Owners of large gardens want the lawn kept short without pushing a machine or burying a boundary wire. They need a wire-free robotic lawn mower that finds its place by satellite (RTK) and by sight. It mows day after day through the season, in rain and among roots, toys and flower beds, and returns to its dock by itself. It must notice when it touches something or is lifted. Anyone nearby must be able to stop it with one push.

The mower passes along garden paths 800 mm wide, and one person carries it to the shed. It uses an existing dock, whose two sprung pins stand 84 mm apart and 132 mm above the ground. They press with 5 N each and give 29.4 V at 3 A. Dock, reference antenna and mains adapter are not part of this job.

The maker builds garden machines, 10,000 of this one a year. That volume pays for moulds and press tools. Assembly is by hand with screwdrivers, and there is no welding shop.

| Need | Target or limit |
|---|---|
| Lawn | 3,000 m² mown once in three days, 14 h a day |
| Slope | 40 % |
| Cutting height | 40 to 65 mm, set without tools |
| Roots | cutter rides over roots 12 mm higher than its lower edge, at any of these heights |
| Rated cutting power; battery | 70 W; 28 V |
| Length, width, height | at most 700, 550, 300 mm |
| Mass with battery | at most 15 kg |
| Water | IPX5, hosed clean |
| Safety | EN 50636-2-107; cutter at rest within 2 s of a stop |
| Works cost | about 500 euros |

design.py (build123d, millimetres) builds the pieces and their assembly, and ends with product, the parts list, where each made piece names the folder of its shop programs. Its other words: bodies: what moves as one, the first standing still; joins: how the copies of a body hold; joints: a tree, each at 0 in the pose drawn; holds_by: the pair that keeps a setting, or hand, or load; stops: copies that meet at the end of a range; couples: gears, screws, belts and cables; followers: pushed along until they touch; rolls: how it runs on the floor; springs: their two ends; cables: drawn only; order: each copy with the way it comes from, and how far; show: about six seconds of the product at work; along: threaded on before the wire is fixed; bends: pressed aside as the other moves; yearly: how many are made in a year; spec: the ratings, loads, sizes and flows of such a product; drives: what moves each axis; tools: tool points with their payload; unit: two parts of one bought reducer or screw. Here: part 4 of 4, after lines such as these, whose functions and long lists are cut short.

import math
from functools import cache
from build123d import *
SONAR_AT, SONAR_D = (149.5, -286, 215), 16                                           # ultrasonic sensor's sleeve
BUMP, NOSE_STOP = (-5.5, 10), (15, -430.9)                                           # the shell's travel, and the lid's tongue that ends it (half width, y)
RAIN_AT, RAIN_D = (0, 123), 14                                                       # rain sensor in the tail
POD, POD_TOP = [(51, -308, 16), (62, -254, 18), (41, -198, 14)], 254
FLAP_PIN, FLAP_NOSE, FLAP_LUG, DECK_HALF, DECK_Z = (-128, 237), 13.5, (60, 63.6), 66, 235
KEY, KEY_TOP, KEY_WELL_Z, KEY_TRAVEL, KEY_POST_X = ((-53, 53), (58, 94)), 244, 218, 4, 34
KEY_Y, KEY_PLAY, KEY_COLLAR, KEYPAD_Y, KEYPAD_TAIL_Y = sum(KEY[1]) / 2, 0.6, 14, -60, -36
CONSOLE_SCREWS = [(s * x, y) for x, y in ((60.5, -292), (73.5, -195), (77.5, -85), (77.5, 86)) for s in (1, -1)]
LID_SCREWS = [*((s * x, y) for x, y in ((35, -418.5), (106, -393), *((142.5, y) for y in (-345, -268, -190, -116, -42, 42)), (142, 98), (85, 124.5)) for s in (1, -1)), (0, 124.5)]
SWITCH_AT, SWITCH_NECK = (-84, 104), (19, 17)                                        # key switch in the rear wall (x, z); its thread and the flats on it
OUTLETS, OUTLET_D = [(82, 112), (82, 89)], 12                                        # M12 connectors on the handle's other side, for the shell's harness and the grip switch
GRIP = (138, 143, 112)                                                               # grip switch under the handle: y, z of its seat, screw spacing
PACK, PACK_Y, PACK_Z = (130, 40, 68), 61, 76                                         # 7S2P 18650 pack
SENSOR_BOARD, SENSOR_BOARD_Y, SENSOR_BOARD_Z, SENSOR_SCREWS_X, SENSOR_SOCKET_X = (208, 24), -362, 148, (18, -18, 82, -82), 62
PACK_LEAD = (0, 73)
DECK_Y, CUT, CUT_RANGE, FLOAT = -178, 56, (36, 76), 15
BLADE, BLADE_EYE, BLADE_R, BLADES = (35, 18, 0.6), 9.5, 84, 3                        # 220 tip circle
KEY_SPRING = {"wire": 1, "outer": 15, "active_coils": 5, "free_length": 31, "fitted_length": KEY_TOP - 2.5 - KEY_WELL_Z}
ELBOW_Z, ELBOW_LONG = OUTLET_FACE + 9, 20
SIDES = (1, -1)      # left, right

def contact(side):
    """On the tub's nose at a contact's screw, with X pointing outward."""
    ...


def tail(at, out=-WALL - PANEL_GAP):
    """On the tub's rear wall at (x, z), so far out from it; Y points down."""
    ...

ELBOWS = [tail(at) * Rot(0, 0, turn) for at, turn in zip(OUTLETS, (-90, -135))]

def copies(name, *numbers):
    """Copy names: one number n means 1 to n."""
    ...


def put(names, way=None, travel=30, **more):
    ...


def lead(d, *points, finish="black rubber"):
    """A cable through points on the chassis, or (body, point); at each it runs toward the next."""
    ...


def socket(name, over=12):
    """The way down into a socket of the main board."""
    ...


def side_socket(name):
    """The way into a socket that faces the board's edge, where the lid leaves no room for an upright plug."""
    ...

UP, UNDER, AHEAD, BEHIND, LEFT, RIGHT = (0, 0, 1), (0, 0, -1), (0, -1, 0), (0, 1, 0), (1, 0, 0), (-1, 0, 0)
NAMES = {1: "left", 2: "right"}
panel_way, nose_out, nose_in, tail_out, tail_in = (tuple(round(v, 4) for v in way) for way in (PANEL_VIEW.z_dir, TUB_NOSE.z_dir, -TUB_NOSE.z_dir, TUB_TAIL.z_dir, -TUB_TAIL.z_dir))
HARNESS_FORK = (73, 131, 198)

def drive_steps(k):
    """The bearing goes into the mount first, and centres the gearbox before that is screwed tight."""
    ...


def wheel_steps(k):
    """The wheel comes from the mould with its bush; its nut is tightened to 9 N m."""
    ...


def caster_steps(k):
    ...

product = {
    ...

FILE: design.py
    "springs": [{"copy": f"Key spring-{k}", "from": ["chassis", [s * KEY_POST_X, KEY_Y, KEY_WELL_Z]],
                 "to": ["stop key", [s * KEY_POST_X, KEY_Y, KEY_WELL_Z + KEY_SPRING["fitted_length"]]]} for k, s in enumerate(SIDES, 1)],
    "drives": [*({"joint": f"{side} wheel", "by": [f"Gearmotor-{k}", f"Wheel shaft-{k}"], "rated": 4, "peak": 8, "speed": 216} for k, side in NAMES.items()),
               {"joint": "disc", "by": ["Blade motor-1", "Blade spindle-1"], "rated": 0.2, "peak": 0.3, "speed": 18000},
               {"joint": "lift", "by": ["Lift motor-1", "Lead screw-1"], "rated": 60, "peak": 150, "speed": 4}],
    "tools": [{"on": "Blade disc-1", "at": [0, DECK_Y, CUT], "payload_kg": 0}],
    "rolls": {"along": [0, -1, 0], "wheels": [*([f"{side} wheel", f"Tyre-{k}"] for k, side in NAMES.items()), *([f"{side} caster", f"Caster wheel-{k}"] for k, side in NAMES.items())]},
    # Rails. Pack, 25.2 V (29.4 V full), through a 10 A fuse on the main board and the key switch: without the key no motor can run.
    # Charge, 3 A: nose contacts, 5 A fuse, diode, a transistor that the controller opens when the pack is full, cold or hot, and a measured shunt.
    # Motor rail: the pack through a soft-start transistor and the relay, which closes without current; the controller tries each alone, and reads the rail.
    # Two L6234 bridges drive the wheels (2 A peak each), an MC33035 with six MOSFETs the blade (3 A, limited to 5 A), and a DRV8871 the lift (limited to 0.3 A, its peak thrust);
    # each motor's lead also carries its Hall or encoder wires, and a wheel's those of its brake.
    # Brakes: 0.24 A from the pack through a 0.5 A resettable fuse and a transistor that conducts only while the stop relay's coil is fed; a rolling wheel can't hold them open.
    # Stop: a self-holding relay, fed through a 0.2 A resettable fuse and the stop switch, which only the keypad's start key sets again. The stop key, the grip switch under the handle
    # or both casters dropping let it fall, whatever the controller does: the blade's windings are shorted (0.8 s to rest), the transistor opens in 0.2 s,
    # and at 0.3 s the relay puts a resistor across the motor rail. The stop switch's second contact tells the controller.
    # 12 V, 30 mA from the pack: the blade's gate drive, so that it brakes without the motor rail.
    # 5 V, 2 A from a step-down converter, which the pack or the dock feeds through a diode each, so that a flat pack is charged too: display and keypad, the motors' Hall sensors, and through a load switch vision computer and camera,
    # RTK receiver and antenna, and the ultrasonic sensors (0.5 A resettable fuse).
    # 3.3 V: controller, inertial sensor, the lift's encoder, rain sensor, and the sensor board: two three-axis sensors that tell a bump from a jolt, two switches over the casters.
    "cables": [
        # the pack's lead has a loop that follows it out of the bay, to be unplugged there
        lead(5, (*PACK_LEAD, PACK_Z + PACK[2] + 3), (*PACK_LEAD, 160), (12, 78, 174), (33, 79, 180), (47, 68, 191), (38, 54, 202), (15, 54, 199), *socket("battery", 16)),
        lead(5, tuple((tail(SWITCH_AT) * Pos(0, 0, -24)).position), (-84, 72, 108), (-84, 62, 121), (-82, 65, 138), (-76, 73, 153), (-63, 76, 168), (-52, 77, 182), (-44, 73, 198), (-26, 62, 200), *socket("switch", 16)),
        *(lead(5, (s * 50, 0, 135), (s * 56, -2, 145), (s * 71, -5, 150), (s * 86, -10, 148), (s * 99, -7, 148), (s * 106, 4, 151), (s * 102, 16, 157), *side_socket(f"{side} wheel"))
          for s, side in zip(SIDES, NAMES.values())),
        # three cores of 0.75 mm2 and five of 0.14, with a loop for the deck's travel
        lead(6, ("deck", (0, DECK_Y + 16, CUT + 88)), ("deck", (0, DECK_Y + 13, CUT + 104)), (-1, -180, 178), (-9, -190, 200), (-24, -172, 216), (-30, -137, 211), (-32, -104, 205), *socket("blade", 18)),
        lead(3, (3, -50, 203), (5, -41, 203), (15, -36, 201), (25, -44, 196), (28, -56, 188), *socket("lift", 10)),
        # the console's four leads have loops, so that it can be held 120 above the lid while they are plugged in through the hatchway
        lead(3, (0, KEY_Y, 196), (-3, KEY_Y - 4, 187), (-8, 59, 184), (-8, 38, 189), (-3, 8, 195), (15, -12, 195), (37, -4, 193), (43, 22, 190), (38, 48, 187), *socket("stop")),
        lead(4, (-22, 30, 222), (-22, 24, 211), (-22, 2, 203), (-31, -18, 199), (-48, -16, 197), (-55, 6, 197), (-50, 34, 196), (-41, 53, 192), *socket("display")),
        lead(3, (-23, -240, 238), (-36, -232, 234), (-43, -205, 231), (-44, -172, 230), (-46, -152, 217), (-50, -125, 207), (-57, -85, 198), (-56, -48, 210), (-44, -28, 218), (-29, -25, 207), *socket("vision", 16)),
        lead(3, (18, -160, 227), (23, -154, 217), (38, -130, 213), (48, -80, 210), (40, -36, 214), (10, -26, 214), (-17, -37, 204), *socket("receiver", 16)),
        lead(1, (0, KEYPAD_TAIL_Y, DECK_Z), (0, KEYPAD_TAIL_Y, DECK_Z - 4), (0, KEYPAD_TAIL_Y + 5, 226.5), (0, -6, 226), finish="white plastic"),
        lead(2, (0, -280, 238), (0, -276, 238), (0, -272, 238), finish="white plastic"),
        lead(2, (16, -238, POD_TOP + 1), (23, -231, POD_TOP + 4), (27, -226, POD_TOP - 1), (27, -222, 242), (22, -206, 234), (18, -196, 232)),
        # the contacts' wires, 0.75 mm2, stay in the tub; the sensor board's lead is tied to the lid's bosses and plugged in through the hatchway
        *(lead(2.5, tuple((contact(s) * Pos(14, 0, -9)).position), *nose, (80 + 2 * s, -260, 120), (90 + 2 * s, -130, 124), (92 + 2 * s, -80, 148), (84, -62 + 2 * s, 168), (62, -62 + 2 * s, 172), (51 - 2 * s, -57 + 2 * s, 181), (47 - 2 * s, -62 + s, 191), (45 - 2 * s, -73, 192),
               *((x - 2 * s, y, z) for x, y, z in socket("dock", 16)), finish=colour)
          for s, nose, colour in ((1, [(42, -395, 130), (58, -383, 123), (63, -360, 120), (65, -325, 120)], "red rubber"), (-1, [(-42, -395, 130), (-46, -380, 132), (-28, -362, 132), (48, -311, 132)], "black rubber"))),
        lead(4, (SENSOR_SOCKET_X, SENSOR_BOARD_Y, 138), (63, -351, 128), (66, -334, 128), (69, -316, 146), (68, -290, 167), (67, -240, 171), (67, -195, 171), (66, -145, 170), (57, -121, 173), (48, -110, 185), (37, -99, 192), (27, -92, 184), *socket("front", 8)),
        *(lead(3, tuple((tail(at) * Pos(0, 0, -10)).position), *way, socket(name)[1])
          for at, name, way in zip(OUTLETS, ("shell", "grip"), ([(82, 88, 116), (85, 76, 134), (95, 60, 156), (94, 53, 169), (85, 51, 176), (76, 51, 173)], [(83, 86, 93), (90, 68, 116), (97, 44, 154), (94, 38, 169), (85, 37, 176), (76, 37, 173)]))),
        lead(2.5, tuple((ELBOWS[1] * Pos(ELBOW_LONG, 0, ELBOW_Z)).position), (57, 138, 115), (49, 138, 128), (47, GRIP[0], GRIP[1] - 3)),
        # the shell's harness is unplugged through the hand hole; it forks under the tail, and is tied to the posts' bosses
        lead(5, tuple((ELBOWS[0] * Pos(ELBOW_LONG, 0, ELBOW_Z)).position), (81, 140, 155), ("shell", (78, 137, 180)), ("shell", HARNESS_FORK)),
        *(lead(3, *(("shell", p) for p in (HARNESS_FORK, *across, (s * 122, 114, 214), (s * 151, 84, 218), (s * 152, -60, 226), (s * 151, -190, 218), (s * 150, -250, 215), (s * SONAR_AT[0], -274, SONAR_AT[2]))))
          for s, across in ((1, [(78, 126, 210), (96, 122, 215)]), (-1, [(64, 130, 210), (30, 134, 212), (-40, 134, 212)]))),
        lead(3, *(("shell", p) for p in (HARNESS_FORK, (64, 124, 206), (40, 121, 206), (14, 122, 202), (3, 123, 207), (*RAIN_AT, 217)))),
    ],
    "order": [
        put("Tub-1"), put(copies("Hatch insert", 6), UNDER), put(copies("Rod insert", 2), UP), put("Deck bellows-1", UNDER),
        *caster_steps(1), *caster_steps(2),
        put(copies("Guide rod", 2), UP),
        {"group": "carriage", "steps": [put("Lift carriage-1"), put(copies("Carriage insert", 2), UP), put("Lead nut-1", UNDER), put(copies("Lead nut screw", 2), UP)]},
        {"group": "cup", "steps": [put("Motor cup-1"), put(copies("Float bushing", 2), UP, 40), put(copies("Bushing clip", 1, 2), UNDER, 10), put(copies("Bushing clip", 3, 4), UP, 10)]},
        put("@carriage", UP, 70), put("@cup", UP, 110), put(copies("Float pin", 2), UP, 65), put("Cup O-ring-1", UP, 120), put(["Blade motor-1", "Blade spindle-1"], UP, 120),
        put("Motor flange-1", UNDER), put(copies("Blade motor screw", 4), UNDER),
        *drive_steps(1), *drive_steps(2),
        *({"group": f"contact {k}", "steps": [put(f"Charging contact-{k}"), put(f"Contact screw-{k}", nose_out), put(f"Contact thin nut-{k}", nose_in), put(f"Contact seal-{k}", nose_in)]} for k in NAMES),
        put("@contact 1", nose_out), put("@contact 2", nose_out), *(put(copies(name, 2), nose_in) for name in ("Contact washer", "Contact nut", "Ring terminal", "Terminal nut")),
        put("Nose weight-1", UP, 50), put(copies("Weight washer", 2), UP), put(copies("Weight screw", 2), UP),
        {"group": "main switch", "steps": [put(["Main switch-1", "Switch key-1"]), put("Main switch seal-1", tail_out, 40)]}, put("@main switch", tail_in, 40), put("Main switch nut-1", tail_out, 40),
        *({"group": f"outlet {k}", "steps": [put(f"Outlet-{k}"), put(f"Outlet seal-{k}", tail_out)]} for k in NAMES), put("@outlet 1", tail_in), put("@outlet 2", tail_in), put(copies("Outlet nut", 2), tail_out),
        put("Grip switch-1", UNDER), put(copies("Grip screw", 2), UNDER), put("Elbow plug-2", tail_out),
        put("Main board-1", UP), put(copies("Board screw", 4), UP),
        {"group": "lift drive", "steps": [put("Lift bridge-1"), put(["Lift motor-1", "Lead screw-1"], UP, 90), put(copies("Lift motor screw", 4), UNDER)]},
        put("@lift drive", UP, 90), put(copies("Bridge screw", 2), UP), put("Main seal-1", UP),
        {"group": "lid", "steps": [put("Chassis lid-1"), put("Breather-1", UP), put("Breather nut-1", UNDER), put("Sensor board-1", UNDER), put(copies("Sensor board screw", 4), UNDER)]},
        put("@lid", UP, 70), put(copies("Lid screw", len(LID_SCREWS)), UP),
        {"group": "keypad lid", "steps": [put("Keypad lid-1"), put(copies("Lid magnet", 3, 4), UNDER)]},
        {"group": "console", "steps": [
            put("Console-1"), put("Console gasket-1", UNDER), put("Camera window-1", AHEAD), put("Display window-1", UP), put("Keypad-1", UP), put("RTK antenna-1", UP), put("Cap gasket-1", UP), put("Pod cap-1", UP), put(copies("Cap screw", 3), UNDER, 80),
            put(["Stereo camera-1", "Vision computer-1", "RTK receiver-1", "Display-1"], UNDER, 80), put(copies("Module screw", 8), UNDER, 70),
            put("Switch seal-1", UP), put(["Stop switch-1", "Switch plunger-1"], UP, 45), put("Switch nut-1", UNDER, 40), put(copies("Key spring", 2), UP), put("Stop key-1", UP, 35),
            put(copies("Key seal", 2), UNDER, 40), put(copies("Key washer", 2), UNDER, 40), put(copies("Key screw", 2), UNDER, 45), put(copies("Lid magnet", 1, 2), UP),
            put("@keypad lid", UP), put("Hinge pin-1", LEFT), put("Hinge pin-2", RIGHT)]},
        put("@console", UP, 50), put(copies("Console screw", len(CONSOLE_SCREWS)), UP),
        {"group": "pack", "steps": [put("Battery-1"), put(copies("Battery pad", 2), UP)]},
        put("@pack", UNDER, 90), put("Battery strap-1", UNDER), put(copies("Strap screw", 2), UNDER), put("Hatch gasket-1", UNDER), put("Battery hatch-1", UNDER), put(copies("Hatch screw", 6), UNDER),
        put("Blade guard-1", UNDER), put(copies("Blade guard washer", 4), UNDER), put(copies("Blade guard screw", 4), UNDER),
        put("Hub key-1", path=[[4, 0, 0], [0, 0, -30]]), put("Blade hub-1", UNDER), put("Hub washer-1", UNDER), put("Hub screw-1", UNDER),
        {"group": "disc", "steps": [put("Blade disc-1"), put(copies("Blade insert", BLADES), UNDER), put(copies("Blade", BLADES), UNDER), put(copies("Blade screw", BLADES), UNDER)]},
        put("@disc", UNDER), put(copies("Disc washer", 3), UNDER), put(copies("Disc screw", 3), UNDER),
        *wheel_steps(1), *wheel_steps(2),
        {"group": "shell", "steps": [
            put("Shell-1"), put([*copies("Guard insert", 4), *copies("Post insert", 4), *copies("Bump magnet", 2)], UNDER), put(copies("Bump pad", 2), BEHIND), put(["Brow left-1", "Brow right-1", "Rain sensor-1"], UP),
            put(copies("Ultrasonic sensor", 2), AHEAD, 25), put("Nose panel-1", AHEAD), put("Toothed strip-1", AHEAD), put(copies("Strip screw", 3), UNDER),
            put("Corner panel left-1", panel_way, 60), put("Corner panel right-1", (-panel_way[0], *panel_way[1:]), 60), put(copies("Panel screw", 6), UNDER),
            put("Lamp insert left-1", panel_way), put("Lamp insert right-1", (-panel_way[0], *panel_way[1:])),
            put("Rear guard-1", UNDER, 50), put(copies("Guard screw", 4), UNDER, 60),
            *(put([f"Shell post head-{k}", f"Shell post-{k}"], UNDER) for k in range(1, 5))]},
        put("@shell", UP, 240), put(copies("Post nut", 4), UNDER), put("Elbow plug-1", tail_out, 60),
    ],
    "show": [
        {"move": {"keypad lid": 70}, "seconds": 0.6}, {"move": {"keypad lid": 0}, "seconds": 0.5},
        {"move": {"lift": -20, "disc": 720}, "seconds": 1},
        {"move": {"roll": 250, "disc": 2160, "float": FLOAT}, "seconds": 1.1, "steady": True},
        {"move": {"roll": 500, "disc": 3600, "float": 0}, "seconds": 1.1, "steady": True},
        {"move": {"lift": 20, "roll": 560, "disc": 4320}, "seconds": 0.9},
        {"move": {"bumper": BUMP[1]}, "seconds": 0.2},
        {"move": {"bumper": 0, "left swivel.turn": 180, "right swivel.turn": -180, "roll": 440, "disc": 5040}, "seconds": 1},
        {"move": {"stop key": KEY_TRAVEL}, "seconds": 0.3},
    ],
    "spec": {"size": [500, 600, 280], "grams": 13800, "volts": 28, "watts": 70, "ip": 5,
             "work": [{"drive": "lift", "by": "motor", "out": "lift", "travel": 40, "newtons": 20, "rated": 60}],
             "loads": [{"joint": "left wheel", "newton_metres": 4}, {"joint": "right wheel", "newton_metres": 4}]},
}
